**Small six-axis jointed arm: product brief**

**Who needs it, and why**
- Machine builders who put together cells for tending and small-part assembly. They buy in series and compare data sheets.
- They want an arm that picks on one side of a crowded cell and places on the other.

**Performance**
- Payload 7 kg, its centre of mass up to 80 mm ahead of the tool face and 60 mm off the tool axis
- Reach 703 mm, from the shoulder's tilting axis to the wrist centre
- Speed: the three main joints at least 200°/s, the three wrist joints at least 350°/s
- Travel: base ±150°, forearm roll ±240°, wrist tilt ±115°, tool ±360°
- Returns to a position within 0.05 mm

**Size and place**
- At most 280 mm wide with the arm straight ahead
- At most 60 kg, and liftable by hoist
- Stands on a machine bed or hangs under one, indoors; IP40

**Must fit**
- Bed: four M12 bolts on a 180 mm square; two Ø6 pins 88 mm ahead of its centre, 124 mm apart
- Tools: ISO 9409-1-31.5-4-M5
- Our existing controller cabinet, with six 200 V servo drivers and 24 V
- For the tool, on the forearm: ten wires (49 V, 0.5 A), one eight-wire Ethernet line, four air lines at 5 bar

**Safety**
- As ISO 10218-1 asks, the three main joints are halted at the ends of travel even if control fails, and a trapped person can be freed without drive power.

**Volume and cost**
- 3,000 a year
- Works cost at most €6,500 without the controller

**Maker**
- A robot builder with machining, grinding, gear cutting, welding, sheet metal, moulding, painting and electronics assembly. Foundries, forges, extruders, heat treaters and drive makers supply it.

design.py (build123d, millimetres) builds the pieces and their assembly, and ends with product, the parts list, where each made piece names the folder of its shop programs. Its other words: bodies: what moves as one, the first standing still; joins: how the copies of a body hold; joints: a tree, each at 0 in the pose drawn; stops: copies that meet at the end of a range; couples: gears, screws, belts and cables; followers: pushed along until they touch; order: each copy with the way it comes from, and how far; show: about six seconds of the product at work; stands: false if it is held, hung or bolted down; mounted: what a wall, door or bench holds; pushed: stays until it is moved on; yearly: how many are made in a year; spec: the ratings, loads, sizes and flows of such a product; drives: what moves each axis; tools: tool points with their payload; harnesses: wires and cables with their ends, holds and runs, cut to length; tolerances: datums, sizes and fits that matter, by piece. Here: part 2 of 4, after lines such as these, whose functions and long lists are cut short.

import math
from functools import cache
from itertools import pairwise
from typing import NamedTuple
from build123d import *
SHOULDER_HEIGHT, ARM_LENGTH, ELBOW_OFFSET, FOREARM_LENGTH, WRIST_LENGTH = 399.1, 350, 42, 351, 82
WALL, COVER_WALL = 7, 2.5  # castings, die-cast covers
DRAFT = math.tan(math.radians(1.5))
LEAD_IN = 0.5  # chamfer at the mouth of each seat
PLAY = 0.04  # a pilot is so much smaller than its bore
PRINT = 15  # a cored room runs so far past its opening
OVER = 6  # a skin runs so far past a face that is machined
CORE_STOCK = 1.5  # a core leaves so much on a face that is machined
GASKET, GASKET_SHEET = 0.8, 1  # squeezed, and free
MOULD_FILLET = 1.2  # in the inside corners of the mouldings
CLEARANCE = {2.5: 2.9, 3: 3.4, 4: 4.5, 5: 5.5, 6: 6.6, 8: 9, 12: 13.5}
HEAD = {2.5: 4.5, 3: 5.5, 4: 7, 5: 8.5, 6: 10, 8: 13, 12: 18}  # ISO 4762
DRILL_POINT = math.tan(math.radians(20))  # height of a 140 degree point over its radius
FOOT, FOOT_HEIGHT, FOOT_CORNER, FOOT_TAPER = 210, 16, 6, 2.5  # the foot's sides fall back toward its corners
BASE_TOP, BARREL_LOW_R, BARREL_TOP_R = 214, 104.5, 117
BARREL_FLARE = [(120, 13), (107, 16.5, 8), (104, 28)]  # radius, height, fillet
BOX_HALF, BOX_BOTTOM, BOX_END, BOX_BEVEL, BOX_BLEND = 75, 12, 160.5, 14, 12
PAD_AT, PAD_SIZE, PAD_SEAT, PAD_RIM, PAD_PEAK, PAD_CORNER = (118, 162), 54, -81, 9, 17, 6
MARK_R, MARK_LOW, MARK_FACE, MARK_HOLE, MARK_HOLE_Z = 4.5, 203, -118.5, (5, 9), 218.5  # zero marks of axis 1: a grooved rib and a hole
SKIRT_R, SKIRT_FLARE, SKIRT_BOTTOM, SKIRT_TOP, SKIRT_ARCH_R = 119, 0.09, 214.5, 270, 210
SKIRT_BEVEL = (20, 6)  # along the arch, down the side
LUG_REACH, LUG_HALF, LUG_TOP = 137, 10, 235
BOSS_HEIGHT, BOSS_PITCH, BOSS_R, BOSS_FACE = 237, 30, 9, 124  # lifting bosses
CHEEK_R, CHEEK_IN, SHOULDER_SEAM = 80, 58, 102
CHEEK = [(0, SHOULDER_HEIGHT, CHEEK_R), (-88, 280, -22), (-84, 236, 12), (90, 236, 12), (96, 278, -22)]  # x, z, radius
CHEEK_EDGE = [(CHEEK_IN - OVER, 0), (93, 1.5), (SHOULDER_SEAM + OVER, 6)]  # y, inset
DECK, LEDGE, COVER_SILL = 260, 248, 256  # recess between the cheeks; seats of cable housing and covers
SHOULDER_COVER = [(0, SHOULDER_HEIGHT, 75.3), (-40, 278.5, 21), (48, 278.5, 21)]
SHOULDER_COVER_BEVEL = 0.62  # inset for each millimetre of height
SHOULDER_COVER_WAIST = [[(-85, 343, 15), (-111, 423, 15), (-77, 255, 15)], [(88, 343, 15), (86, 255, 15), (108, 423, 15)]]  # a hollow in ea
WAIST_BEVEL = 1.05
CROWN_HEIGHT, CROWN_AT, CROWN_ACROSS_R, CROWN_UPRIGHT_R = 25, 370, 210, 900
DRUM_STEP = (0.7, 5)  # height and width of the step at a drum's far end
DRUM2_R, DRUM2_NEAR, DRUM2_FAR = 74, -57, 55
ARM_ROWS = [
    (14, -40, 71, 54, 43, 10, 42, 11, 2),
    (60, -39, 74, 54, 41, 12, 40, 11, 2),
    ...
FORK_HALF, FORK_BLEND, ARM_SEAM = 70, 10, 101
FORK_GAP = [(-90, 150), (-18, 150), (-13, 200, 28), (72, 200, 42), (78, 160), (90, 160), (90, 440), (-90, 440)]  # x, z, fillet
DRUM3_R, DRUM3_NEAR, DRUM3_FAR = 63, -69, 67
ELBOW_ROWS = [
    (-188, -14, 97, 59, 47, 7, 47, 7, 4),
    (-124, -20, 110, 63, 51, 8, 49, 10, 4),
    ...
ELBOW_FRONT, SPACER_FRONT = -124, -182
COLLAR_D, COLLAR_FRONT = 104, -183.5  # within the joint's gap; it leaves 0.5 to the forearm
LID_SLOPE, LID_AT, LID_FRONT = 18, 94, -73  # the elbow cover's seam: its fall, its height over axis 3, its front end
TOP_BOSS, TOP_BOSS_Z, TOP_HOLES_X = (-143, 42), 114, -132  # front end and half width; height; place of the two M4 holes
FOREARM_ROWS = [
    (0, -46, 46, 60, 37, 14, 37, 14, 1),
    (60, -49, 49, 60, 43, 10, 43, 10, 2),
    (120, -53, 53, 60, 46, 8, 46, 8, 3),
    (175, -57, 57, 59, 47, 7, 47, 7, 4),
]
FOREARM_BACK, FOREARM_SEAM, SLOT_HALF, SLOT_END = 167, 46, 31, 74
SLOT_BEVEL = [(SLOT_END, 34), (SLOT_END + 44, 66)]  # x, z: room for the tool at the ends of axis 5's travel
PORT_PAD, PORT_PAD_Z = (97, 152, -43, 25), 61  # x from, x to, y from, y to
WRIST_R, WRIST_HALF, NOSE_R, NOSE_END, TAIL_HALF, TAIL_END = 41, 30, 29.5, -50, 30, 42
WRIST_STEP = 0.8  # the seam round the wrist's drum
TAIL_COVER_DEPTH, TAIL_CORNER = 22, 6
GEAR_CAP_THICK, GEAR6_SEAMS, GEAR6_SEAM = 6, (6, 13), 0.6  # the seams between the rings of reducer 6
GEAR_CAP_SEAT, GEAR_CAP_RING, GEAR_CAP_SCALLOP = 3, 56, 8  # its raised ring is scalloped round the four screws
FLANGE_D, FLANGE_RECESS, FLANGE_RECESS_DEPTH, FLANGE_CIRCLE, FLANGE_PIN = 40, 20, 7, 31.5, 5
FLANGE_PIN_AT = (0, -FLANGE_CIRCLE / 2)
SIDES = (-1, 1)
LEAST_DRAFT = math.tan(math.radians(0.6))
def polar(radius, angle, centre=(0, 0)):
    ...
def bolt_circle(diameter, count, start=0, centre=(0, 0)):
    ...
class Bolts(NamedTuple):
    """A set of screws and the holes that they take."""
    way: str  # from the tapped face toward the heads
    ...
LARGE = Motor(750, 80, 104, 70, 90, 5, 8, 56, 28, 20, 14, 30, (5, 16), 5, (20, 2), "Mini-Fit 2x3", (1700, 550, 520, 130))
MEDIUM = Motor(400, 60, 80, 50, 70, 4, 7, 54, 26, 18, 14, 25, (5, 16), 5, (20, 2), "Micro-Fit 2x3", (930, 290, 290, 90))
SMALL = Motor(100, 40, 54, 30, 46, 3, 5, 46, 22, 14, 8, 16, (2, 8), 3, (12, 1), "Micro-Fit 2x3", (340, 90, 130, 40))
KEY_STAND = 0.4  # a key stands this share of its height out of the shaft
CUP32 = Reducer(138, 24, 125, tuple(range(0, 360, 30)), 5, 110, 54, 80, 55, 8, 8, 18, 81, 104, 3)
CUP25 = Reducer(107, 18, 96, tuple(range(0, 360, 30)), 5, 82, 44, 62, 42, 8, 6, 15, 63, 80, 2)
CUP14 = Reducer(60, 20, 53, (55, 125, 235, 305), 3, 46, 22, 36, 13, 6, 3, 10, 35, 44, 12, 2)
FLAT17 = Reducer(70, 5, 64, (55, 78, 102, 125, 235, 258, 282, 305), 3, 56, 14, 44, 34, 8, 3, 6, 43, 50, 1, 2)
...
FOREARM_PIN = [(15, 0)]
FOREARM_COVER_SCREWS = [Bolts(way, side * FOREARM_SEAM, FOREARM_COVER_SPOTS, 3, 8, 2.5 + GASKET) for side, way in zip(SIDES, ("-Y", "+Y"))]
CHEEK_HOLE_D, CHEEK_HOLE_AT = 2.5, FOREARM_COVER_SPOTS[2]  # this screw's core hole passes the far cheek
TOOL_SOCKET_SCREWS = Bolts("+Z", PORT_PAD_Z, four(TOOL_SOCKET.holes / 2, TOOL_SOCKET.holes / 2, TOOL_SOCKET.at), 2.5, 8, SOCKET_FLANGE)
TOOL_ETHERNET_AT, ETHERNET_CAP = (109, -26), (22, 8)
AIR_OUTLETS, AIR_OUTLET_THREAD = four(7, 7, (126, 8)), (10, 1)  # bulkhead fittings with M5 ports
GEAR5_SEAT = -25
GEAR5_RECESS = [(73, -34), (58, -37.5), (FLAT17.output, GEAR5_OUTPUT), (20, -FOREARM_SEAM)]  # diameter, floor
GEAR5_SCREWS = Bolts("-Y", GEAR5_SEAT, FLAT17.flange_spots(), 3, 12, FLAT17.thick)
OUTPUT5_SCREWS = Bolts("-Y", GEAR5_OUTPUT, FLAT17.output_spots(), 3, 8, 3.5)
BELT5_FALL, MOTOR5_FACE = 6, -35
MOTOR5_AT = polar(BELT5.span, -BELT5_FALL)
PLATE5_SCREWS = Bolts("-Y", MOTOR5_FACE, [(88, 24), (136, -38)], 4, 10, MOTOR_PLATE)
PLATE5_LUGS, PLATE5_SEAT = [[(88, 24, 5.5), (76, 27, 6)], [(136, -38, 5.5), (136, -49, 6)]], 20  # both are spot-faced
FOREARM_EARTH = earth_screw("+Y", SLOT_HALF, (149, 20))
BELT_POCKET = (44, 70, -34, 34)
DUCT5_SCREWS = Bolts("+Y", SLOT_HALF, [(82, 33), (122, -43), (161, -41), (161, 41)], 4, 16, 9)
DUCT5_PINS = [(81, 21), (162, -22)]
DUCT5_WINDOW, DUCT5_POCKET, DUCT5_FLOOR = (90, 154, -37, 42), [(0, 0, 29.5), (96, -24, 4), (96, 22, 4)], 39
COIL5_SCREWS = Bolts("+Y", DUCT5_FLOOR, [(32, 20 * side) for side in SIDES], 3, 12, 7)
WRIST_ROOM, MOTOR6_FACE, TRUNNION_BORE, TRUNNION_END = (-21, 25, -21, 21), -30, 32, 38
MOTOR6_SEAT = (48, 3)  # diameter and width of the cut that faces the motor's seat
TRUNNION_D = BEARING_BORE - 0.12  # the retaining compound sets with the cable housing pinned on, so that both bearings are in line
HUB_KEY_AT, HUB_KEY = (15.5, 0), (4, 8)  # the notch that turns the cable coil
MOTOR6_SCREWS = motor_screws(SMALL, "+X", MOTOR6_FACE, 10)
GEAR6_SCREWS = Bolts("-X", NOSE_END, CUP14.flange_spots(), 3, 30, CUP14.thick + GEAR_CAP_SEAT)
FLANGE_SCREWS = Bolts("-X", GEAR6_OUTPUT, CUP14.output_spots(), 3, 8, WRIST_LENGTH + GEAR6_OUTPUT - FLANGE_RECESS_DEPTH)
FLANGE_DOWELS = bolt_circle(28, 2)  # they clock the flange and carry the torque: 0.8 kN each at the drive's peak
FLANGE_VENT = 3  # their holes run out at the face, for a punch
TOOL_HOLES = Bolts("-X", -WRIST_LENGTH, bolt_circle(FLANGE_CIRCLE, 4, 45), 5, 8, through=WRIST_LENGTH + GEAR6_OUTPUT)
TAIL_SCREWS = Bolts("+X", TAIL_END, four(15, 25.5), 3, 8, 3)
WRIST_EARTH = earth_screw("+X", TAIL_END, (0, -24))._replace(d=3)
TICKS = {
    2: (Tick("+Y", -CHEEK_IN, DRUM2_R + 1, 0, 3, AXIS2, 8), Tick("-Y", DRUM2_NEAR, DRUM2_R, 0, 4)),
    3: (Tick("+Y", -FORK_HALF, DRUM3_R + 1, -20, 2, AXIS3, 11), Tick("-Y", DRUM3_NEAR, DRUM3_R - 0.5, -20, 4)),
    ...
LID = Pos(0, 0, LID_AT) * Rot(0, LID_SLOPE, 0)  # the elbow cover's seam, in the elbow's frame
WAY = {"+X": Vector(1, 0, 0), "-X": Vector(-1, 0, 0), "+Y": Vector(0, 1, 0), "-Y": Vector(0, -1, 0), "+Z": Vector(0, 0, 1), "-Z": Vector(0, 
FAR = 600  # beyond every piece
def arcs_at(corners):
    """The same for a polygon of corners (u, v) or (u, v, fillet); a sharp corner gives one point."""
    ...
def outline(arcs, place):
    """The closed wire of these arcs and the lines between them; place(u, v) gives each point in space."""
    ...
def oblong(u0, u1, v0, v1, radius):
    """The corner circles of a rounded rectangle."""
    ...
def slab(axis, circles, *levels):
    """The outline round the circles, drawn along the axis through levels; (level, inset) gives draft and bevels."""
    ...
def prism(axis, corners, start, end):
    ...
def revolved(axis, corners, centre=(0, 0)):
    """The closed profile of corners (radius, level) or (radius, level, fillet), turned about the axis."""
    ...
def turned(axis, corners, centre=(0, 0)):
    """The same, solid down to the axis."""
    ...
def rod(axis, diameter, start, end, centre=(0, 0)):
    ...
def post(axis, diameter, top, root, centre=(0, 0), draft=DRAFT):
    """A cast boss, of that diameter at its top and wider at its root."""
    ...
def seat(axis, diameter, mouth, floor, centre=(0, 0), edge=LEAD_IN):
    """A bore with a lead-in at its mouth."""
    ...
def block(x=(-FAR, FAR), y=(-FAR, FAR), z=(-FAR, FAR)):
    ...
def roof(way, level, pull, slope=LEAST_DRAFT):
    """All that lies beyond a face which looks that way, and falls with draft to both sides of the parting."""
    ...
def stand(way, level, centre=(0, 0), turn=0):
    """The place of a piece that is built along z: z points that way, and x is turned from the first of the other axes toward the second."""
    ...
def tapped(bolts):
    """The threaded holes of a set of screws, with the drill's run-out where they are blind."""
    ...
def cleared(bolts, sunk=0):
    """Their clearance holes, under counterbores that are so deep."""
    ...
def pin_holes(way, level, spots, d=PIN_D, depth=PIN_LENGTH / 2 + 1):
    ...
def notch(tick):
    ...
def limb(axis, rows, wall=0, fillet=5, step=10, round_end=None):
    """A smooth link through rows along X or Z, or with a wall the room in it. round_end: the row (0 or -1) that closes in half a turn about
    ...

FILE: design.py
# ================================================================ the skin: each link's outer shape as one solid
def box_corners(inset=0):
    """The rear box seen from behind; its bottom rises to both sides of the parting."""
    half, top, bottom = BOX_HALF - inset, BASE_TOP - inset, BOX_BOTTOM + inset
    rise = 0 if inset else OVER
    side = [(half, bottom + DRAFT * half, 5), (half, top - BOX_BEVEL, 8), (half - BOX_BEVEL - rise, top + rise, 4)]
    return [(0, bottom), *side, *((-y, z, r) for y, z, r in reversed(side))]


def square(centre, size, radius):
    return oblong(centre[0] - size / 2, centre[0] + size / 2, centre[1] - size / 2, centre[1] + size / 2, radius)


@cache
def base_skin():
    corner = (FOOT / 2 - FOOT_TAPER) * math.sqrt(2)
    foot = [point for turn in range(0, 360, 90) for point in ((*polar(FOOT / 2, turn), 200), (*polar(corner, turn + 45), FOOT_CORNER))]
    low, box, flare = FOOT_HEIGHT - LEAST_DRAFT * FOOT, prism("X", box_corners(), FOOT / 4, BOX_END + OVER), FOOT_HEIGHT + 4
    with BuildPart() as barrel:
        add([turned("Z", [(BARREL_LOW_R, BOX_BOTTOM + 2), (BARREL_TOP_R, BASE_TOP + OVER)]), box])
        trim(z=(flare, BASE_TOP + OVER - 2))
        fillet([edge for edge in barrel.faces().filter_by(GeomType.CONE).edges() if edge.geom_type not in (GeomType.CIRCLE, GeomType.LINE)], BOX_BLEND)
    with BuildPart() as skin:
        add(prism("X", [(-FOOT, -OVER), (FOOT, -OVER), (FOOT, low), (0, FOOT_HEIGHT), (-FOOT, low)], -FOOT, FOOT))
        add(turned("Z", BARREL_FLARE))
        add(prism("Z", foot, -OVER, BASE_TOP), mode=Mode.INTERSECT)
        add([barrel.part, box & block(z=(0, flare))])
        add(slab("Y", square(PAD_AT, PAD_SIZE + 2, PAD_CORNER + 1), PAD_SEAT, (PAD_SEAT + 12, -3)))
        add(slab("Y", [(0, MARK_LOW, MARK_R), (0, BASE_TOP, MARK_R)], MARK_FACE, (MARK_FACE + 5, -1)))
    return skin.part


def cheek(side):
    return slab("Y", CHEEK, *((side * y, inset) for y, inset in CHEEK_EDGE))


def skirt_cone():
    low, top = SKIRT_BOTTOM - OVER, SHOULDER_HEIGHT + 2 * CHEEK_R
    return turned("Z", [(SKIRT_R + SKIRT_FLARE * (z - SKIRT_BOTTOM), z) for z in (low, top)])


@cache
def skirt():
    with BuildPart() as skin:
        add(skirt_cone())
        add(rod("Y", 2 * SKIRT_ARCH_R, -FAR, FAR, (0, SKIRT_TOP - SKIRT_ARCH_R)), mode=Mode.INTERSECT)
        arch = skin.faces().filter_by(GeomType.CYLINDER)[0]
        chamfer(arch.edges(), *SKIRT_BEVEL, reference=arch)
    return skin.part


@cache
def shoulder_skin():
    root, wide = 25 - SKIRT_R, LUG_HALF + 3
    with BuildPart() as lug:
        add(prism("Z", [(-LUG_REACH, -LUG_HALF, 3), (root, -wide), (root, wide), (-LUG_REACH, LUG_HALF, 3)], SKIRT_BOTTOM - OVER, SKIRT_TOP))
        split(bisect_by=Plane((-LUG_REACH, 0, LUG_TOP), z_dir=(-0.3, 0, 1)), keep=Keep.BOTTOM)
    with BuildPart() as near_cheek:
        add(cheek(-1))
        add(roof("+Y", -CHEEK_IN, "X"), mode=Mode.SUBTRACT)
        add(Pos(0, 0, 3) * skirt_cone(), mode=Mode.INTERSECT)
    boss = [(x, z, BOSS_R) for x, z in LIFTING_HOLES[0].spots]
    with BuildPart() as skin:
        add([skirt(), lug.part, near_cheek.part])
        add([slab("Y", boss, side * BOSS_FACE, (side * (BOSS_FACE - 8), -2)) for side in SIDES])
    return skin.part


def shoulder_cover_skin(wall=0):
    """A bevelled, waisted rim under a face that is crowned both ways; the seam is y = 0."""
    spindle = Axis((0, CROWN_UPRIGHT_R - CROWN_HEIGHT, CROWN_AT), (1, 0, 0))
    arc = [polar(CROWN_ACROSS_R - wall, angle, (0, CROWN_ACROSS_R - CROWN_HEIGHT)) for angle in (-130, -90, -50)]
    crown = outline([arc], lambda x, y: Vector(x, y, CROWN_AT)).rotate(spindle, -12)
    with BuildPart() as body:
        add(slab("Y", SHOULDER_COVER, *((y, 1.2 * wall - y * SHOULDER_COVER_BEVEL) for y in (OVER + wall, -CROWN_HEIGHT - 1))))
        cut([slab("Y", hollow, *((y, y * WAIST_BEVEL - 1.2 * wall) for y in (0, -CROWN_HEIGHT - 2))) for hollow in SHOULDER_COVER_WAIST])
        add(Solid.revolve(Face(crown), 24, spindle), mode=Mode.INTERSECT)
        fillet(body.faces().filter_by(GeomType.TORUS).edges(), 4 - wall)
    return body.part


@cache
def arm_skin(wall=0):
    return limb("Z", ARM_ROWS, wall, round_end=-1)


@cache
def elbow_skin(wall=0):
    return limb("X", ELBOW_ROWS, wall, fillet=6 - wall / 2, step=7).cut(roof("+X", ELBOW_ROWS[-1][0] - 0.2 - wall, "Y"))


@cache
def forearm_skin(wall=0):
    return limb("X", FOREARM_ROWS, wall, fillet=10 - wall, step=25, round_end=0)


def drum(radius, near, far):
    """A joint's barrel along Y, with draft from its middle and a step before its far end."""
    rise, width = DRUM_STEP
    stations = (near - OVER, rise), (0, rise), (far - width, rise), (far - width, 0), (far + OVER, 0)
    return turned("Y", [(radius + step - LEAST_DRAFT * abs(y), y) for y, step in stations])


def wrist_gap():
    (x0, z0), (x1, z1) = SLOT_BEVEL
    return prism("Y", [(-z1, -z1), (x1, -z1), (x0, -z0, 6), (x0, z0, 6), (x0 + 0.8 * (z1 - z0), z1), (-z1, z1)], -SLOT_HALF, SLOT_HALF + PRINT)


# ================================================================ castings: the skin, less the cored room, then machined
def cut(*tools):
    """Takes solids and lists of solids away from the part that is being built."""
    for tool in tools:
        add(tool, mode=Mode.SUBTRACT, clean=False)


def trim(**limits):
    """Faces the part that is being built to these limits."""
    add(block(**limits), mode=Mode.INTERSECT, clean=False)


@cache
def base_room():
    with BuildPart() as room:
        add(turned("Z", BASE_ROOM))
        add(prism("X", box_corners(WALL), FOOT / 5, BOX_END - PLATE_RIM_DEPTH))
        add(prism("X", box_corners(PLATE_RIM), FOOT / 2, BOX_END + PRINT))
        cut(rod("Z", STOP1_BOSS, STOP1_BOSS_LOW, BASE_TOP, STOP1_AT))
        cut(block(x=[STOP1_AT[0] + side * STOP1_RIB[0] / 2 for side in SIDES], z=(STOP1_RIB[1], BASE_TOP)))
        add(rod("Z", STOP1_CORE, STOP1_BOSS_LOW - 1, BASE_TOP + PRINT, STOP1_AT))
    return room.part


def make_base():
    with BuildPart() as base:
        add(base_skin())
        cut(base_room())
        trim(x=(-FAR, BOX_END), z=(0, BASE_TOP))
        cut(seat("Z", CASE_D, BASE_TOP, CASE_SEAT), rod("Z", HATCH_RECESS, 0, HATCH_DEPTH))
        cut([rod("Z", FLOOR_SEAT_D, FLOOR_SEAT, FLOOR_SEAT + OVER, at) for at in FLOOR_SEATS])
        cut(seat("Z", STOP1_D, BASE_TOP, STOP1_FOOT, STOP1_AT), notch(MARK_GROOVE))
        cut(cleared(FLOOR_BOLTS), pin_holes("-Z", 0, GUIDE_PINS, GUIDE_PIN_D, GUIDE_PIN_DEPTH))
        cut(*map(tapped, (CASE_SCREWS, HATCH_SCREWS, PLATE_SCREWS, PAD_SCREW, STOP1_SCREW)))
    return base.part


@cache
def gear_housing_skin():
    low, well = MOTOR1_FACE - OVER, HOLLOW32.spigot / 2 + WALL
    with BuildPart() as skin:
        add(turned("Z", [(well - 1, low), (well, 168, 5), (well + 9, 174, 3), (well + 10, CASE_SEAT - 2), (CASE_D / 2 + 1.5, CASE_SEAT - 2), (CASE_D / 2 + 2, GEAR1_SEAT + OVER)]))
        add(slab("Z", oblong(0, BELT1_ROOM_END, *(side * (BELT1_ROOM / 2 + WALL) for side in SIDES), 6), low, (CASE_SEAT, -0.8)))
        add([post("Z", 12, low, CASE_SEAT, bolts.spots[0]) for bolts in (BASE_CLIP_SCREW, EARTH_SCREW)])
        add([slab("Z", [(x, y, 7), (x, 0.8 * y, 7)], low, (CASE_SEAT, -1.5)) for x, y in PLATE1_SCREWS.spots])
    return skin.part


def gear_housing_rooms():
    """The well for the reducer and its pulley, from above, and the room for the motor's, from below."""
    belt = [(x, 0, BELT1_ROOM / 2) for x in (MOTOR1_AT[0], BELT1_ROOM_END + 2)]
    return [post("Z", HOLLOW32.spigot - 6, CASE_FLOOR + CORE_STOCK, GEAR1_SEAT + PRINT), slab("Z", belt, BELT1_ROOM_TOP, MOTOR1_FACE - PRINT)]


def squeezed(ring):
    """The depth of an O-ring's groove."""
    return O_RING_SQUEEZED * ring[1]


def make_gear_housing():
    with BuildPart() as housing:
        add(gear_housing_skin())
        cut(*gear_housing_rooms())
        add(rod("Z", CASE_D - CASE_PLAY, MOTOR1_FACE, GEAR1_SEAT), mode=Mode.INTERSECT)
        with BuildPart(mode=Mode.SUBTRACT):  # the flange's underside is faced where it lies on the ledge
            add(rod("Z", CASE_D + 2, CASE_SEAT - OVER, CASE_SEAT))
            cut(slab("Z", CASE_ISLAND, CASE_SEAT - OVER, CASE_SEAT))
        cut(seat("Z", HOLLOW32.spigot, GEAR1_SEAT, CASE_FLOOR), seat("Z", SLEEVE1_D, CASE_FLOOR, MOTOR1_FACE, edge=SLEEVE1_MOUTH))
        cut(block(x=(CASE_STEP, FAR), z=(0, PLATE1_SCREWS.level)))
        cut(cleared(CASE_SCREWS), *map(tapped, (GEAR1_SCREWS, PLATE1_SCREWS, SLEEVE_SCREWS, BASE_CLIP_SCREW, EARTH_SCREW)))
    return housing.part


def dog_track(stop):
    """The circles round the track of a dog, from one flank of the lug to the other."""
    far, near = stop.room / 2 - STOP_LUG_CORNER + 0.01, stop.bore / 2 - 2 * STOP_LUG_CORNER
    first, second = ([(*stop.off_flank(side, radius, STOP_LUG_CORNER), STOP_LUG_CORNER) for radius in (far, near)[::-side]] for side in SIDES)
    return [(*stop.centre, stop.room / 2), *first, (*stop.centre, STOP_LUG_CORNER + 0.1 - near), *second]


def gear_room(stop, face, stock=0):
    """In a cheek: the room for a reducer and its dog, which leaves the stop's lug standing."""
    floor = stop.floor + stock
    with BuildPart() as room:
        add(slab("Y", dog_track(stop), (floor, stock), (face, stock)))
        add([rod("Y", diameter - 2 * stock, level, face, stop.centre) for diameter, level in ((stop.bore, floor), (stop.room, stop.top + stock))])
    return room.part


def output_pilot(stop):
    return seat("Y", stop.gear.output, stop.floor, stop.floor - PILOT_DEPTH, stop.centre)


@cache
def shoulder_rooms():
    inner, outer, near = SKIRT_ROOM
    with BuildPart() as under_skirt:
        add(revolved("Z", [(inner, SKIRT_BOTTOM - PRINT), (outer, SKIRT_BOTTOM - PRINT), (outer + 2, DECK), (inner, DECK)]))
        add(rod("Y", 2 * (SKIRT_ARCH_R - WALL - 2.5), -FAR, FAR, (0, SKIRT_TOP - SKIRT_ARCH_R)), mode=Mode.INTERSECT)
        cut(block(x=(-near, near), y=(0, FAR)), block(x=(-near, near), y=(-FAR, -98)), block(y=(CHEEK_IN - WALL, FAR), z=(LEDGE - 14, FAR)), block(z=(COVER_SILL - WALL, FAR)))
    with BuildPart() as well:
        add(slab("Z", oblong(*TOP_COVER[:3], CHEEK_IN + PRINT, TOP_COVER_CORNER), (DECK, -1), (SKIRT_TOP + PRINT, -1)))
        add(rod("Z", WELL_D, OUTPUT1_HOLES.at(OUTPUT1_HOLES.grip + 1.5), SKIRT_TOP + PRINT))
        add(rod("Z", WELL_HOLE, SKIRT_BOTTOM - PRINT, DECK))
        add(slab("Z", oblong(*TROUGH, 8), TROUGH_FLOOR, SKIRT_TOP + PRINT))
    with BuildPart() as pocket:
        add(slab("Y", CHEEK_POCKET, CHEEK_POCKET_FLOOR, -SHOULDER_SEAM - PRINT))
        cut(rod("Y", STOP2.room + 2 * WALL, -FAR, FAR, AXIS2), block(x=(1, WALL), y=(0, 4 - SHOULDER_SEAM)))  # wall round the reducer; rib
        cut(rod("Y", STOP2_BUTTRESS[0], -FAR, FAR, STOP2_BUTTRESS[1]))
    return [*under_skirt.solids(), well.part, pocket.part, gear_room(STOP2, PRINT - CHEEK_IN, CORE_STOCK)]


def make_shoulder():
    with BuildPart() as shoulder:
        add(shoulder_skin())
        cut(*shoulder_rooms())
        trim(z=(SKIRT_BOTTOM, FAR))
        cut(block(y=(-FAR, -SHOULDER_SEAM), z=(COVER_SILL, FAR)), block(y=(CHEEK_IN, FAR), z=(LEDGE, FAR)))
        cut(seat("Z", HOLLOW32.output, SKIRT_BOTTOM, GEAR1_OUTPUT), rod("Z", WELL_SEAT, OUTPUT1_HOLES.at(OUTPUT1_HOLES.grip), DECK))
        cut(gear_room(STOP2, 1 - CHEEK_IN), output_pilot(STOP2), cleared(STOP2_SCREWS), notch(TICKS[2][0]))
        cut(pin_holes("-Z", GEAR1_OUTPUT, HOLLOW32.output_pin(), SLIP_PIN_HOLE), pin_holes("+Y", GEAR2_OUTPUT, CUP32.output_pin(AXIS2), SLIP_PIN_HOLE))
        cut(cleared(OUTPUT1_HOLES), cleared(OUTPUT2_HOLES), pin_holes("+Y", CHEEK_IN, DUCT2_PINS), pin_holes("-Y", -BOSS_FACE, [(0, MARK_HOLE_Z)], *MARK_HOLE))
        cut(*map(tapped, (*LIFTING_HOLES, TOP_COVER_SCREWS, SHOULDER_COVER_SCREWS[0], CLIP1_SCREW)), [row * hole for row in DUCT2_ROWS for hole in tapped(DUCT2_SCREWS)])
    return shoulder.part


@cache
def shoulder_duct_skin():
    with BuildPart() as skin:
        add(cheek(1))
        add(Pos(0, 0, 3) * skirt_cone(), mode=Mode.INTERSECT)
        add(skirt())
        cut(roof("-X", DUCT2_FOOT[0], "Y", DRAFT), roof("+X", DUCT2_FOOT[1], "Y", DRAFT))
    return skin.part


@cache
def shoulder_duct_room():
    with BuildPart() as room:
        add(slab("Y", DUCT2_POCKET, CHEEK_IN + WALL, SHOULDER_SEAM + PRINT))
        fillet(room.faces().sort_by(Axis.Y)[0].edges(), 1.5)
        cut([post("Y", 14, bolts.level, CHEEK_IN, bolts.spots[0]) for bolts in (CLIP2_SCREW, SHOULDER_EARTH)])
        add([row * rod("Z", HEAD[DUCT2_SCREWS.d] + 3, DUCT2_SCREWS.at(DUCT2_SCREWS.grip), DUCT2_SCREWS.length, at) for row in DUCT2_ROWS for at in DUCT2_SCREWS.spots])
        add(rod("Y", DUCT2_OPENING, CHEEK_IN - PRINT, SHOULDER_SEAM, AXIS2))
        add(prism("X", [(CHEEK_IN - PRINT, LEDGE - PRINT), (TROUGH[3], LEDGE - PRINT), (TROUGH[3], 274), (72, 274), (CHEEK_IN + 3, DECK + 1), (CHEEK_IN - PRINT, DECK + 1)], *TROUGH[:2]))
    return room.part


def make_shoulder_cable_housing():
    with BuildPart() as housing:
        add(shoulder_duct_skin())
        trim(y=(CHEEK_IN, FAR), z=(LEDGE, FAR))
        cut(block(y=(SHOULDER_SEAM, FAR), z=(COVER_SILL, FAR)), shoulder_duct_room())
        cut(seat("Y", 2 * DRUM2_R, CHEEK_IN, DRUM2_FAR + RING_SEAL_HEIGHT, AXIS2))
        cut([row * hole for row in DUCT2_ROWS for hole in cleared(DUCT2_SCREWS)])
        cut(pin_holes("-Y", CHEEK_IN, DUCT2_PINS, SLIP_PIN_HOLE), tapped(SHOULDER_COVER_SCREWS[1]), tapped(CLIP2_SCREW), tapped(SHOULDER_EARTH))
    return housing.part


@cache
def upper_arm_skin():
    with BuildPart() as skin:
        add(arm_skin())
        add(drum(DRUM2_R, DRUM2_NEAR, DRUM2_FAR), clean=False)
    return skin.part


def drum_lugs(*bolt_sets):
    """Each runs from its screw out into the drum's end."""
    lugs = []
    for bolts in bolt_sets:
        (x, z), = bolts.spots
        lugs.append(slab("Y", [(x, z, DRUM_LUG / 2), (1.2 * x, 1.2 * z, DRUM_LUG / 2 + 1)], bolts.at(-DRUM_LUG_THICK), bolts.at(2)))
    return lugs


def root_window(start, end):
    return slab("Y", oblong(*ROOT_WINDOW, 8), start, end)

@cache
def upper_arm_rooms():
    half, low, high = NECK_ROOM
    with BuildPart() as pocket:
        add(slab("Y", BOARD_POCKET, -FORK_HALF - WALL, -ARM_SEAM - PRINT))
        fillet(pocket.faces().sort_by(Axis.Y)[-1].edges(), 1.5)
        cut([post("Y", 8, bolts.level, -FORK_HALF, at) for bolts in (BOARD_SCREWS, BATTERY_SCREWS) for at in bolts.spots])
    with BuildPart() as room:
        add(arm_skin(WALL))
        trim(y=(-half, half), z=(low, high))
        cut([rod("Y", 2 * DRUM2_R - 4, end, math.copysign(FAR, end)) for end in DRUM2_RINGS])
        cut(joined([Pos(side * (WALL - 2), 0, -WALL) * prism("Y", FORK_GAP, -FORK_HALF, FORK_HALF) for side in SIDES]))  # wall under the fork
        add(turned("Y", DRUM2_ROOM), clean=False)
        add(root_window(-ROOT_WINDOW_REACH, FORK_HALF + PRINT), clean=False)
        add(pocket.part, clean=False)
        cut(rod("Y", TIE_BAR_D, -half - 1, half + 1, TIE_BAR_AT), drum_lugs(STANDOFF2_STUD, ARM_EARTH))
        cut([post("X", 11, ARM_HOLES.at(-ARM_HOLES.drilled - 3), ARM_HOLES.level, at) for at in ARM_HOLES.spots])
    with BuildPart() as gap:
        add(prism("Y", FORK_GAP, -FORK_HALF, FORK_HALF - 3))
        fillet([edge for face in gap.faces().filter_by(Plane.XZ) for edge in face.edges() if abs(edge.center().X) < 80 and 165 < edge.center().Z < 210], FORK_BLEND)
        add(Pos(0, 0, FORK_BLEND - 1) * prism("Y", FORK_GAP, 0, FORK_HALF + PRINT))
        add(gear_room(STOP3, 0, CORE_STOCK))
    return [room.part, gap.part]


def make_upper_arm():
    with BuildPart() as arm:
        add(upper_arm_skin())
        trim(y=(-ARM_SEAM, FORK_HALF))
        cut(*upper_arm_rooms())
        cut([rod("Y", 2 * CHEEK_R + 3, end, 2 * end) for end in (DRUM2_NEAR, DRUM2_FAR)])
        cut(seat("Y", CUP32.flange + SEAT_PLAY, DRUM2_NEAR, MOTOR2_FACE), rod("Y", 2 * (DRUM2_R - RING_SEAL_WIDTH), DRUM2_FAR, LEDGE2))
        cut(pin_holes("-Y", MOTOR2_FACE, CUP32.flange_pin(), depth=LONG_PIN_DEPTH))
        cut(gear_room(STOP3, -FORK_HALF), output_pilot(STOP3), cleared(STOP3_SCREWS), notch(TICKS[2][1]), notch(TICKS[3][0]))
        cut(cleared(OUTPUT3_HOLES), pin_holes("+Y", FORK_HALF, DUCT3_PINS), pin_holes("+Y", GEAR3_OUTPUT, CUP25.output_pin(AXIS3), SLIP_PIN_HOLE))
        cut([hole for bolts in (GEAR2_HOLES, STANDOFF2_STUD, ARM_EARTH, ARM_COVER_SCREWS[0], DUCT3_SCREWS, BOARD_SCREWS, BATTERY_SCREWS, ARM_HOLES) for hole in tapped(bolts)])
    return arm.part


@cache
def arm_duct_room():
    with BuildPart() as room:
        add(slab("Y", DUCT3_POCKET, FORK_HALF + WALL, ARM_SEAM + PRINT))
        fillet(room.faces().sort_by(Axis.Y)[0].edges(), 3)
        cut(post("Y", 14, CLIP3_SCREW.level, FORK_HALF, CLIP3_SCREW.spots[0]))
        add([rod("Y", DUCT3_OPENING, FORK_HALF - PRINT, ARM_SEAM, AXIS3), root_window(FORK_HALF - PRINT, ROOT_WINDOW_REACH)])
    return room.part


def make_arm_cable_housing():
    with BuildPart() as housing:
        add(arm_skin())
        trim(y=(FORK_HALF, ARM_SEAM))
        cut(arm_duct_room(), seat("Y", 2 * DRUM3_R, FORK_HALF, DRUM3_FAR + RING_SEAL_HEIGHT, AXIS3))
        cut(cleared(DUCT3_SCREWS, ARM_SEAM - FORK_HALF), pin_holes("-Y", FORK_HALF, DUCT3_PINS, SLIP_PIN_HOLE), tapped(ARM_COVER_SCREWS[1]), tapped(CLIP3_SCREW))
    return housing.part


@cache
def elbow_housing_skin():
    with BuildPart() as skin:
        add(elbow_skin())
        add(drum(DRUM3_R, DRUM3_NEAR, DRUM3_FAR), clean=False)
    return skin.part


def above_lid_seam(height=0, front=LID_FRONT):
    return LID * block(x=(front, FAR), z=(height, FAR))


@cache
def elbow_room():
    with BuildPart() as room:
        add(elbow_skin(ELBOW_WALL))
        trim(x=ELBOW_ROOM)
        cut([rod("Y", 2 * DRUM3_R - 6, end, math.copysign(FAR, end)) for end in DRUM3_RINGS])
        cut([LID * turned("Z", [(3, -LID_RIM_DEPTH), (6, 3 - LID_RIM_DEPTH), (6, FAR)], at) for at in LID_SCREWS.spots])
        cut([post("X", 11, PLATE4_SCREWS.level + 1, ELBOW_FRONT, at) for at in PLATE4_SCREWS.spots])
        add(turned("Y", DRUM3_ROOM), clean=False)
        cut(block(*CLIP4_RIB), drum_lugs(STANDOFF3_STUD, ELBOW_EARTH))
        add(LID * slab("Z", oblong(*LID_OPENING, 4), -LID_RIM_DEPTH, 2 * PRINT), clean=False)
        add([rod("X", HOLLOW20.spigot - 4, ELBOW_FRONT - PRINT, ELBOW_ROOM[0] + 1, AXIS4), slab("X", oblong(*COIL4_WINDOW, 4), ELBOW_FRONT - PRINT, ELBOW_ROOM[0] + 1)], clean=False)
    return room.part


def make_elbow_housing():
    with BuildPart() as housing:
        add(elbow_housing_skin())
        trim(x=(ELBOW_FRONT, FAR), y=(DRUM3_NEAR, DRUM3_FAR))
        cut(above_lid_seam(), elbow_room())
        cut(rod("Y", DRUM3_MOUTH[0], DRUM3_NEAR, DRUM3_MOUTH[1]), seat("Y", CUP25.flange + SEAT_PLAY, DRUM3_MOUTH[1], MOTOR3_FACE), rod("Y", 2 * (DRUM3_R - RING_SEAL_WIDTH), DRUM3_FAR, LEDGE3))
        cut(pin_holes("-Y", MOTOR3_FACE, CUP25.flange_pin(), depth=LONG_PIN_DEPTH))
        cut(seat("X", HOLLOW20.spigot, ELBOW_FRONT, ELBOW_ROOM[0] + 1, AXIS4))
        cut([rod("X", SPOT_FACE, PLATE4_SCREWS.level, PLATE4_SCREWS.at(2), at) for at in PLATE4_SCREWS.spots])
        cut(pin_holes("-X", ELBOW_FRONT, SPACER_PINS), [LID * hole for hole in tapped(LID_SCREWS)], notch(TICKS[3][1]))
        cut([hole for bolts in (GEAR3_HOLES, STANDOFF3_STUD, ELBOW_EARTH, GEAR4_SCREWS, SPACER_SCREWS, PLATE4_SCREWS, CLIP4_SCREW) for hole in tapped(bolts)])
    return housing.part


@cache
def spacer_skin():
    front, half = TOP_BOSS
    with BuildPart() as skin:
        add(elbow_skin())
        trim(x=(COLLAR_FRONT - 3, ELBOW_FRONT + 3))
        add(slab("X", oblong(-half, half, TOP_BOSS_Z - 20, TOP_BOSS_Z, 5), ELBOW_FRONT + 3, (front + 4, 0.3), (front, 4)), clean=False)
    return skin.part


def stop4_places():
    """Of the pads of axis 4, in the elbow's frame; the lug lies toward +y."""
    return [stand("+X", STOP4_SCREWS.level, at, turn + 90 - 90 * side) for side, at, turn in zip(SIDES, STOP4_SPOTS, STOP4_TURNS)]


def spacer_rooms():
    """Round the reducer at the back, with a bay for the plugs, and round the flexible cable unit in front."""
    y0, y1, _, top = COIL4_WINDOW
    width, length, height = STOP4_PAD
    with BuildPart() as back:
        add(slab("X", [(*AXIS4, SPACER_BACK_ROOM / 2), (y1 - 2, top - 6, 6), (y0 - 4, top - 6, 6)], SPACER_WALL[0], (ELBOW_FRONT + PRINT, -1)))
        split(bisect_by=Plane((ELBOW_FRONT, 0, top + 2), z_dir=(-0.2, 0, 1)), keep=Keep.BOTTOM)
        for side, place in zip(SIDES, stop4_places()):
            cut(place * slab("Z", oblong(*sorted((-side * (width / 2 + 2), side * 1.5 * width)), length / 2, length / 2 + STOP4_LUG, 2), -1, height))
        cut(rod("X", STOP_RING_D, SPACER_WALL[1], SPACER_COLLAR + CORE_STOCK, AXIS4))
    return [
        back.part,
        post("X", SPACER_FRONT_ROOM - 3, SPACER_WALL[1] - CORE_STOCK, SPACER_FRONT - PRINT, AXIS4),
        post("X", SPACER_BORE, SPACER_WALL[1] - 2, SPACER_COLLAR + 2, AXIS4),
        slab("X", oblong(*SPACER_WINDOW, 3), SPACER_WALL[1] - 2, (SPACER_WALL[0] + 2, -0.4)),
    ]


def make_spacer_housing():
    with BuildPart() as housing:
        add(spacer_skin())
        trim(x=(COLLAR_FRONT, ELBOW_FRONT))
        cut(*spacer_rooms(), revolved("X", [(COLLAR_D / 2, COLLAR_FRONT), (COLLAR_D, COLLAR_FRONT), (COLLAR_D, SPACER_FRONT), (COLLAR_D / 2, SPACER_FRONT)], AXIS4))
        cut(rod("X", SPACER_FRONT_ROOM, COLLAR_FRONT, SPACER_WALL[1], AXIS4), rod("X", STOP_RING_D + 2, SPACER_COLLAR, SPACER_COLLAR + 2, AXIS4), notch(TICKS[4][0]))
        cut(cleared(SPACER_SCREWS, ELBOW_FRONT - SPACER_FRONT), pin_holes("+X", ELBOW_FRONT, SPACER_PINS, SLIP_PIN_HOLE), *map(tapped, (COIL4_SCREWS, STOP4_SCREWS, TOP_HOLES)))
    return housing.part


@cache
def forearm_body_skin():
    a, b, c, d = oblong(*PORT_PAD, 8)
    pad = [a, b, (b[0] - 0.8, 0, 8), c, d, (d[0] + 0.8, 0, 8)]  # its ends have draft from the parting
    with BuildPart() as skin:
        add(forearm_skin())
        add(slab("Z", pad, (PORT_PAD_Z - 13, -1.5), (PORT_PAD_Z + OVER, 0.7)), clean=False)
    return skin.part


def coil4_outlet_window(stock=0):
    return slab("X", oblong(*COIL4_OUTLET_WINDOW, COIL4_KEY_CORNER), *((FOREARM_BACK + side * PRINT, stock) for side in SIDES))


@cache
def forearm_rooms():
    with BuildPart() as room:
        add(prism("Y", FOREARM_ROOM, -FOREARM_SEAM - PRINT, SLOT_HALF + PRINT))
        cut([slab("Y", lug, MOTOR5_FACE - CORE_STOCK, MOTOR5_FACE + 13) for lug in PLATE5_LUGS])
        cut([slab("Y", [(x, z, 5), (FOREARM_BACK, z, 7)], SLOT_HALF - 13, SLOT_HALF + OVER) for x, z in FOREARM_EARTH.spots])
        cut([rod("Y", 11, SLOT_HALF - 13, SLOT_HALF + OVER, at) for at in (*DUCT5_SCREWS.spots, DUCT5_PINS[0])])
        add([rod("X", ACCESS_D - 3, SLOT_END - 1, SLOT_END + 6), coil4_outlet_window(1.5)])
        add(wrist_gap())
    return [room.part, slab("Y", oblong(*BELT_POCKET, 8), (MOTOR5_FACE, 1), -FOREARM_SEAM - PRINT)]


def make_forearm():
    pad_depth = PORT_PAD_Z - 18
    with BuildPart() as forearm:
        add(forearm_body_skin())
        trim(x=(-FAR, FOREARM_BACK), y=(-FOREARM_SEAM, SLOT_HALF), z=(-FAR, PORT_PAD_Z))
        cut(*forearm_rooms())
        for (_, mouth), (diameter, floor) in pairwise([(0, -SLOT_HALF), *GEAR5_RECESS]):
            cut(seat("Y", diameter, mouth, floor))
        cut(seat("X", SHAFT_D, FOREARM_BACK, FOREARM_SCREWS.level), rod("X", SHAFT_BORE, FOREARM_BACK, FOREARM_BACK - PRINT), rod("X", ACCESS_D, SLOT_END - 1, FOREARM_SCREWS.at(FOREARM_SCREWS.grip)))
        cut([rod("Z", PANEL_THREAD, pad_depth, PORT_PAD_Z, TOOL_ETHERNET_AT), rod("Z", TOOL_SOCKET.shell + 1, pad_depth, PORT_PAD_Z, TOOL_SOCKET.at), *(rod("Z", AIR_OUTLET_THREAD[0], pad_depth, PORT_PAD_Z, at) for at in AIR_OUTLETS)])
        cut(cleared(FOREARM_SCREWS), pin_holes("+Y", SLOT_HALF, DUCT5_PINS), pin_holes("+X", FOREARM_SCREWS.level, FOREARM_PIN, SLIP_PIN_HOLE, SHALLOW_PIN))
        cut(coil4_outlet_window(), notch(TICKS[4][1]), notch(TICKS[5][0]))
        cut([rod("Y", PLATE5_SEAT, MOTOR5_FACE, -FOREARM_SEAM, at) for at in PLATE5_SCREWS.spots])
        cut([hole for bolts in (FOREARM_COVER_SCREWS[0], PLATE5_SCREWS, DUCT5_SCREWS, FOREARM_EARTH, TOOL_SOCKET_SCREWS) for hole in tapped(bolts)], cleared(OUTPUT5_SCREWS, 4))
    return forearm.part


@cache
def forearm_duct_room():
    with BuildPart() as room:
        add(slab("Y", oblong(*DUCT5_WINDOW, 8), (SLOT_HALF - OVER, 0.6), (FOREARM_SEAM + OVER, 0)))
        add(slab("Y", DUCT5_POCKET, (DUCT5_FLOOR, 0.2), (FOREARM_SEAM + OVER, -0.2)))
        add([post("Y", BEARING_D - 8, SLOT_HALF - OVER, FOREARM_SEAM), post("Y", SMALL.frame, SLOT_HALF - OVER, FOREARM_SEAM + OVER, MOTOR5_AT)])
    return room.part


def make_forearm_cable_housing():
    with BuildPart() as housing:
        add(forearm_skin())
        trim(x=(-FAR, FOREARM_BACK), y=(SLOT_HALF, FOREARM_SEAM))
        cut(forearm_duct_room(), seat("Y", BEARING_D, SLOT_HALF, DUCT5_FLOOR), rod("Y", CHEEK_HOLE_D, SLOT_HALF, FOREARM_SEAM, CHEEK_HOLE_AT))
        cut(cleared(DUCT5_SCREWS, 9), pin_holes("-Y", SLOT_HALF, DUCT5_PINS, depth=SHALLOW_PIN), tapped(FOREARM_COVER_SCREWS[1]), tapped(COIL5_SCREWS))
    return housing.part


@cache
def wrist_skin():
    with BuildPart() as skin:
        add(turned("Y", [(WRIST_R - WRIST_STEP - 0.5, -WRIST_HALF, 1), (WRIST_R - WRIST_STEP, 0), (WRIST_R, 0), (WRIST_R - 0.5, WRIST_HALF, 1)]))
        add(turned("X", [(NOSE_R, NOSE_END - OVER), (NOSE_R + 1, 0)]))
        add(prism("X", tail_corners(), 0, TAIL_END + OVER))
        trim(y=(-WRIST_HALF, WRIST_HALF))
        add(post("Y", BEARING_SHOULDER + 2.5, TRUNNION_END + 2, WRIST_HALF - 1))
    return skin.part


def tail_corners(inset=0):
    """The wrist's tail seen from behind."""
    y, z = WRIST_HALF - 0.5 - inset, TAIL_HALF - inset
    corner = z - DRAFT * y, max(TAIL_CORNER - inset, 1.5)
    return [(0, -z), (y, -corner[0], corner[1]), (y, *corner), (0, z), (-y, *corner), (-y, -corner[0], corner[1])]


@cache
def wrist_room():
    with BuildPart() as room:
        add(slab("X", oblong(*WRIST_ROOM, 3), MOTOR6_FACE - 1, TAIL_END + PRINT))
        cut(rod("X", MOTOR6_SEAT[0] - 0.5, NOSE_END, MOTOR6_FACE + 1.5))  # the motor's seat stands proud, to be faced
        add(rod("X", CUP14.spigot - 4, NOSE_END - PRINT, NOSE_END + CUP14.depth - 1.5))
        add([rod("X", SMALL.pilot - 4, NOSE_END - PRINT, 0), rod("Y", TRUNNION_BORE - 4, 0, TRUNNION_END + PRINT)])
    return room.part


def make_wrist():
    with BuildPart() as wrist:
        add(wrist_skin())
        trim(x=(NOSE_END, TAIL_END), y=(-FAR, TRUNNION_END))
        cut(wrist_room())
        shoulder, r = TRUNNION_END - BEARING_WIDTH, TRUNNION_D / 2
        cut(revolved("Y", [(NOSE_R, WRIST_HALF), (BEARING_SHOULDER / 2, WRIST_HALF), (BEARING_SHOULDER / 2, shoulder), (r, shoulder), (r, TRUNNION_END - LEAD_IN), (r - LEAD_IN, TRUNNION_END), (NOSE_R, TRUNNION_END)]))
        cut(seat("Y", TRUNNION_BORE, TRUNNION_END, WRIST_ROOM[1] - 1), seat("Y", FLAT17.flange, -WRIST_HALF, GEAR5_SEAT), rod("Y", FLAT17.spigot + 1, GEAR5_SEAT, GEAR5_SEAT + FLAT17.depth + 0.3))
        cut(rod("Y", HUB_KEY[0], TRUNNION_END, TRUNNION_END - HUB_KEY[1], HUB_KEY_AT))
        cut(seat("X", CUP14.spigot, NOSE_END, NOSE_END + CUP14.depth + 0.3), rod("X", SMALL.pilot, NOSE_END, MOTOR6_FACE))
        cut(rod("X", MOTOR6_SEAT[0], MOTOR6_FACE, MOTOR6_FACE + MOTOR6_SEAT[1]), notch(TICKS[5][1]))
        cut(*map(tapped, (GEAR5_SCREWS, GEAR6_SCREWS, MOTOR6_SCREWS, TAIL_SCREWS, WRIST_EARTH)))
    return wrist.part


# ================================================================ covers and their gaskets
def to_rim(form):
    """For each screw of a cover: its spot, and one beyond the rim."""
    spots = [Vector(at) for at in form.screws.spots]
    middle, pairs = sum(spots, Vector()) / len(spots), []
    for k, at in enumerate(spots):
        out = WAY["+X"] if k in form.sideways else (spots[(k + 1) % len(spots)] - spots[k - 1]).normalized().cross(Vector(0, 0, 1))
        pairs.append([(end.X, end.Y) for end in (at, at + out * math.copysign(PRINT, out.dot(at - middle)))])
    return pairs


def screw_bosses(form, height=60):
    """Inside a cover: the metal round each screw's pocket, which runs out into the rim."""
    bolts = form.screws
    return [slab(bolts.way, [(*end, HEAD[bolts.d] / 2 + 2.4) for end in ends], bolts.at(-OVER), (bolts.at(height), -DRAFT * height)) for ends in to_rim(form)]


def screw_pockets(form, height=60):
    bolts, pockets = form.screws, []
    d, floor, top = HEAD[bolts.d] + 1.5, bolts.at(bolts.grip), bolts.at(height)
    for k, ends in enumerate(to_rim(form)):
        if k not in form.closed:
            pockets.append(slab(bolts.way, [(*end, d / 2) for end in ends], floor, (top, -DRAFT * height)))
        else:
            pockets.append(post(bolts.way, d, floor, top, ends[0]))
    return pockets


class Cover(NamedTuple):
    """What a cover is cut from: a skin and the room in it, above the face that its screws go into."""
    skin: Part
    room: Part
    screws: Bolts
    closed: tuple = ()  # the screws whose pockets are round; the others are open to the rim
    sideways: tuple = ()  # those that open along x, although they stand at a corner


def cover_room(form):
    bolts = form.screws
    with BuildPart() as room:
        add(form.room)
        trim(**{bolts.way[1].lower(): (bolts.at(-1), bolts.at(FAR))})
        cut(screw_bosses(form))
    return room.solids().sort_by(SortBy.VOLUME)[-1]


def cover(form):
    bolts = form.screws
    with BuildPart() as shell:
        add(form.skin)
        trim(**{bolts.way[1].lower(): (bolts.at(GASKET), bolts.at(FAR))})
        cut(cover_room(form), screw_pockets(form), cleared(bolts))
    return shell.part


def gasket(shell, way):
    """The cover's own footprint, at its free thickness."""
    with BuildPart() as sheet:
        extrude(shell.faces().filter_by(GeomType.PLANE).sort_by(Axis((0, 0, 0), WAY[way]))[0], GASKET_SHEET, dir=-WAY[way])
    return sheet.part


def far_side(form):
    return form._replace(skin=form.skin.mirror(Plane.XZ), room=form.room.mirror(Plane.XZ), screws=form.screws._replace(way="+Y", level=-form.screws.level))


def shoulder_cover_form():
    return Cover(*(Pos(0, -SHOULDER_SEAM, 0) * shoulder_cover_skin(wall) for wall in (0, COVER_WALL)), SHOULDER_COVER_SCREWS[0], sideways=(3, 4))


def arm_cover_form():
    return Cover(arm_skin(), arm_skin(COVER_WALL), ARM_COVER_SCREWS[0])


def forearm_cover_form():
    """Its rear wall leans in with draft."""
    ends = [Plane((FOREARM_BACK - wall, -FOREARM_SEAM, 0), z_dir=(1, -2 * DRAFT, 0)) for wall in (0, COVER_WALL)]
    return Cover(forearm_skin().split(ends[0], Keep.BOTTOM), forearm_skin(COVER_WALL).split(ends[1], Keep.BOTTOM), FOREARM_COVER_SCREWS[0])


def elbow_cover_form():
    """In the frame of its seam."""
    ends = [Plane((LID_FRONT + GASKET + wall, 0, 0), z_dir=(-1, 0, 2 * DRAFT)) for wall in (0, COVER_WALL)]
    return Cover(*((LID.inverse() * solid).split(end, Keep.BOTTOM) for solid, end in zip((elbow_skin(), elbow_skin(COVER_WALL)), ends)), LID_SCREWS, closed=(2, 3))


def wrist_cover_form():
    def cup(wall):
        ends = (TAIL_END - OVER, wall - 1), (TAIL_END + TAIL_COVER_DEPTH - wall, wall + 4.5)
        with BuildPart() as body:
            add(Solid.make_loft([outline(arcs_at(tail_corners(inset)), lambda y, z: Vector(x, y, z)) for x, inset in ends], ruled=True))
        return body.part

    return Cover(cup(0), cup(COVER_WALL), TAIL_SCREWS, closed=(0, 1, 2, 3))


@cache
def make_near_shoulder_cover():
    return cover(shoulder_cover_form())


def make_far_shoulder_cover():
    return cover(far_side(shoulder_cover_form()))


def make_shoulder_gasket():
    return gasket(make_near_shoulder_cover(), "-Y")


@cache
def make_near_arm_cover():
    return cover(arm_cover_form())


def make_far_arm_cover():
    return cover(far_side(arm_cover_form()))


def make_arm_gasket():
    return gasket(make_near_arm_cover(), "-Y")


@cache
def make_forearm_cover():
    return cover(forearm_cover_form())


def make_forearm_gasket():
    return gasket(make_forearm_cover(), "-Y")


@cache
def make_elbow_cover():
    return cover(elbow_cover_form())


def make_elbow_gasket():
    return gasket(make_elbow_cover(), "+Z")


@cache
def make_wrist_cover():
    return cover(wrist_cover_form())


def make_wrist_gasket():
    return gasket(make_wrist_cover(), "+X")


def pad_body(wall=0):
    """A square with a low pyramid on it; it stands on z = 0."""
    half, flat = PAD_SIZE / 2 + 1, 7
    slope = (PAD_PEAK - PAD_RIM) / (half - flat)
    with BuildPart() as body:
        with BuildSketch(Plane.XY.offset(-wall)):
            Rectangle(*[2 * (half + PAD_RIM / slope)] * 2)
        with BuildSketch(Plane.XY.offset(PAD_PEAK - wall)):
            Rectangle(2 * flat, 2 * flat)
        loft()
        add(slab("Z", square((0, 0), PAD_SIZE, PAD_CORNER), (-wall, wall), (PAD_PEAK, wall + 2 * DRAFT * PAD_PEAK)), mode=Mode.INTERSECT)
    return body.part


def pad_room():
    with BuildPart() as room:
        add(pad_body(COVER_WALL))
        fillet([edge for edge in room.edges() if PAD_RIM < edge.center().Z < PAD_PEAK - COVER_WALL - 1], COVER_WALL)  # the roof's hips
        fillet([edge for edge in room.edges() if all(0 < end.Z < PAD_RIM for end in edge.vertices())], MOULD_FILLET)  # between wall and roof
        cut(turned("Z", [(5.3, 0), (5.6, PAD_PEAK - 6), (9, PAD_PEAK - 2)]))
    return room.part


def pad_hole():
    return turned("Z", [(3.3, 0), (3.45, PAD_PEAK - 3.3), (6.75, PAD_PEAK)])


def make_pad():
    with BuildPart() as pad:
        add(pad_body())
        cut(pad_room(), pad_hole())
    return pad.part


# ================================================================ turned pieces, each built along z from a profile of (radius, z)
def ring_profile(outside, inside):
    """Both run from the lower face to the upper one."""
    return [*outside, *reversed(inside)]


def stepped(steps, bore=False, edge=LEAD_IN):
    """A profile through steps (diameter, from, to), with a lead-in on every corner that stands out."""
    into = edge if bore else -edge
    size = [d * (-1 if bore else 1) for d, _, _ in steps]
    points = []
    for k, (d, low, high) in enumerate(steps):
        r = d / 2
        points += [(r + into, low), (r, low + edge)] if k == 0 or size[k - 1] < size[k] else [(r, low)]
        points += [(r, high - edge), (r + into, high)] if k == len(steps) - 1 or size[k + 1] < size[k] else [(r, high)]
    return points


def holes(spots, diameter, low=-FAR, high=FAR):
    return [rod("Z", diameter, low, high, at) for at in spots]


def adapter_profile(gear, motor, thick):
    """The motor's face is z = 0."""
    floor = thick - gear.depth
    return stepped([(gear.flange - SEAT_PLAY, 0, thick)]), stepped([(motor.pilot, 0, floor), (gear.spigot, floor, thick)], bore=True)


def adapter(gear, motor, thick):
    with BuildPart() as plate:
        add(revolved("Z", ring_profile(*adapter_profile(gear, motor, thick))))
        cut(holes(gear.flange_spots(), CLEARANCE[gear.screw]), holes(bolt_circle(motor.circle, 4, 45), motor.screw))
        cut(cleared(gear.retaining_screws()._replace(level=thick), thick), holes(gear.flange_pin(), LONG_PIN_HOLE))
    return plate.part


def make_axis2_adapter():
    return adapter(CUP32, LARGE, ADAPTER2_THICK)


def make_axis3_adapter():
    return adapter(CUP25, MEDIUM, ADAPTER3_THICK)


def keyway_depth(motor):
    """From the axis to the floor of a hub's keyway (DIN 6885)."""
    return motor.shaft / 2 + KEY_STAND * motor.key[0] + 0.25


def keyway(motor):
    return block(x=(0, keyway_depth(motor)), y=(-motor.key[0] / 2, motor.key[0] / 2))


def sleeve_profile(stub, flange, tube, bore, length):
    """A moulded tube with draft; stub and flange are (diameter, top). It has a lead-in for the cables at both ends."""
    tip, narrow = tube / 2 - LEAST_DRAFT * (length - flange[1]), bore / 2 - LEAST_DRAFT * length
    outside = [(stub[0] / 2 - LEAST_DRAFT * stub[1], 0), (stub[0] / 2, stub[1], MOULD_FILLET)] if stub[1] else []
    outside += [(flange[0] / 2, stub[1]), (flange[0] / 2 - 0.1, flange[1]), (tube / 2, flange[1], MOULD_FILLET), (tip, length)]
    return outside, [(bore / 2 + 0.3, 0), (bore / 2, 1), (narrow, length - 1), (narrow + 0.3, length)]

def axis1_sleeve_profile():
    """Its lower end is z = 0."""
    seated = CASE_FLOOR - MOTOR1_FACE
    return sleeve_profile((SLEEVE1_D - 0.1, seated), (SLEEVE1_FLANGE, seated + SLEEVE_SCREWS.grip), SLEEVE1_D, SLEEVE1_BORE, SLEEVE1_TOP - MOTOR1_FACE)


def make_axis1_sleeve():
    with BuildPart() as sleeve:
        add(revolved("Z", ring_profile(*axis1_sleeve_profile())))
        cut(screw_holes(SLEEVE_SCREWS))
    return sleeve.part


def axis4_sleeve_profile():
    """The flange lies between the shaft and the reducer's output; its outer face is z = 0."""
    flange, thick = SLEEVE4_FLANGE
    return sleeve_profile((0, 0), (flange - 0.2, thick), SLEEVE4_D, SLEEVE4_BORE, SLEEVE4_END - GEAR4_OUTPUT + thick)


def make_axis4_sleeve():
    with BuildPart() as sleeve:
        add(revolved("Z", ring_profile(*axis4_sleeve_profile())))
    return sleeve.part


def shaft_profile():
    """The reducer's output face is z = 0."""
    lip, end = -PILOT_DEPTH, GEAR4_OUTPUT - SHAFT_END
    outside = stepped([(SHAFT_FLANGE, lip, SHAFT_FLANGE_THICK), (SHAFT_D - PLAY, SHAFT_FLANGE_THICK, end)])
    recess = SLEEVE4_FLANGE[1] + 0.15  # the shaft seats on the reducer, not on the sleeve
    return outside, stepped([(HOLLOW20.output, lip, 0), (SLEEVE4_FLANGE[0], 0, recess), (SHAFT_BORE, recess, end)], bore=True)


SHAFT_THREADS = FOREARM_SCREWS._replace(way="+Z", level=GEAR4_OUTPUT - SHAFT_END)
DRIVER4_AT = [(0, -DRIVER4_R)]


def make_axis4_shaft():
    with BuildPart() as shaft:
        add(revolved("Z", ring_profile(*shaft_profile())))
        cut(holes(HOLLOW20.output_spots(), CLEARANCE[OUTPUT4_SCREWS.d]), holes(HOLLOW20.output_spots(), SHAFT_POCKET, OUTPUT4_SCREWS.grip), tapped(SHAFT_THREADS))
        cut(pin_holes("+Z", SHAFT_FLANGE_THICK, DRIVER4_AT, DRIVER4_SEAT, HARD_PIN_DEPTH), pin_holes("+Z", SHAFT_THREADS.level, FOREARM_PIN))
    return shaft.part


def stop_pin_profile():
    """Its foot is z = 0. The neck runs out into the shank in a cone."""
    shoulder = SKIRT_BOTTOM - STOP1_FOOT
    points = stepped([(STOP1_D - PLAY, 0, STOP1_SHANK), (STOP1_NECK, STOP1_SHANK, shoulder), (STOP1_TIP - PLAY, shoulder, shoulder + BUFFER_HEIGHT - 1)])
    root = points.index((STOP1_NECK / 2, STOP1_SHANK))
    return [*points[:root], (STOP1_NECK / 2 + 2, STOP1_SHANK), (STOP1_NECK / 2, STOP1_SHANK + 3), *points[root + 1:]], []


def make_stop_pin():
    with BuildPart() as pin:
        add(turned("Z", stop_pin_profile()[0]))
    return pin.part


def gear_cap_profile():
    return stepped([(CUP14.flange, 0, GEAR_CAP_SEAT), (GEAR_CAP_RING, GEAR_CAP_SEAT, GEAR_CAP_THICK)]), stepped([(FLANGE_D + 1, 0, GEAR_CAP_THICK)], bore=True)


def make_gear_cap():
    with BuildPart() as cap:
        add(revolved("Z", ring_profile(*gear_cap_profile())))
        cut(holes(CUP14.flange_spots(), CLEARANCE[CUP14.screw]), holes(CUP14.flange_spots(), GEAR_CAP_SCALLOP, GEAR_CAP_SEAT), notch(TICKS[6][0]))
    return cap.part


def tool_flange_profile():
    """The reducer's output face is z = 0."""
    return stepped([(FLANGE_D, 0, TOOL_HOLES.through)]), []


def make_tool_flange():
    top, drill, drilled, vent = TOOL_HOLES.through, PIN_D / 2 - 0.1, PIN_LENGTH / 2 + 1.5, FLANGE_VENT / 2
    run_out = [(drill, 0), (drill, drilled), (vent, drilled + (drill - vent) * DRILL_POINT), (vent, top)]
    with BuildPart() as flange:
        add(turned("Z", tool_flange_profile()[0]))
        cut(seat("Z", FLANGE_RECESS, top, top - FLANGE_RECESS_DEPTH))
        cut(holes(TOOL_HOLES.spots, TOOL_HOLES.d), holes([FLANGE_PIN_AT], FLANGE_PIN), holes([(0, 0)], PIN_D))
        cut(screw_holes(FLANGE_SCREWS), pin_holes("-Z", 0, FLANGE_DOWELS, SLIP_PIN_HOLE), [turned("Z", run_out, at) for at in FLANGE_DOWELS], notch(TICKS[6][1]))
    return flange.part


# ================================================================ dogs and stop pads: each lies on z = 0, a dog across +x
def segment_circles(dog):
    inner, outer = (d / 2 + SEGMENT_PLAY for d in (dog.gear.body, dog.gear.flange))

    def corner(radius, side):
        return (*polar(radius, side * (dog.span / 2 - math.degrees(math.asin(SEGMENT_CORNER / radius)))), SEGMENT_CORNER)

    near, far = inner + SEGMENT_CORNER + 0.1, outer - SEGMENT_CORNER + 0.1
    return [(0, 0, outer), corner(far, 1), corner(near, 1), (0, 0, -inner), corner(near, -1), corner(far, -1)]


def dog_holes(dog):
    return Bolts("+Z", 0, dog.spots(), dog.gear.screw, 0, dog.grip)


def dog_block(dog):
    with BuildPart() as body:
        add(slab("Z", segment_circles(dog), 0, dog.height))
        cut(cleared(dog_holes(dog), dog.height), pin_holes("-Z", 0, dog.pins(), DOG_PIN_HOLE, HARD_PIN_DEPTH))
    return body.part


def pad_thread(bolts):
    return bolts._replace(way="-Z", level=0, spots=[(0, 0)])


def pad_middle(stop):
    """A pad's screw is at its origin, and the lug lies toward +y."""
    return 0, STOP_PAD_HEEL - stop.pad[1] / 2


def stop_pad(stop, bolts):
    with BuildPart() as pad:
        with BuildSketch(), Locations(pad_middle(stop)):
            RectangleRounded(*stop.pad, STOP_PAD_CORNER)
        extrude(amount=stop.height)
        cut(tapped(pad_thread(bolts)))
    return pad.part


def pad_places(stop, bolts):
    return [stand("+Y", stop.floor, at, stop.middle + side * (stop.span / 2 - 90) + 90) for side, at in zip(SIDES, bolts.spots)]


def make_axis2_dog():
    return dog_block(DOG2)


def make_axis2_stop_pad():
    return stop_pad(STOP2, STOP2_SCREWS)


def make_axis3_dog():
    return dog_block(DOG3)


def make_axis3_stop_pad():
    return stop_pad(STOP3, STOP3_SCREWS)


def make_axis4_stop_pad():
    width, length, height = STOP4_PAD
    with BuildPart() as pad:
        with BuildSketch():
            RectangleRounded(width, length, STOP_PAD_CORNER)
            Circle(CLEARANCE[STOP4_SCREWS.d] / 2, mode=Mode.SUBTRACT)
        extrude(amount=height)
    return pad.part
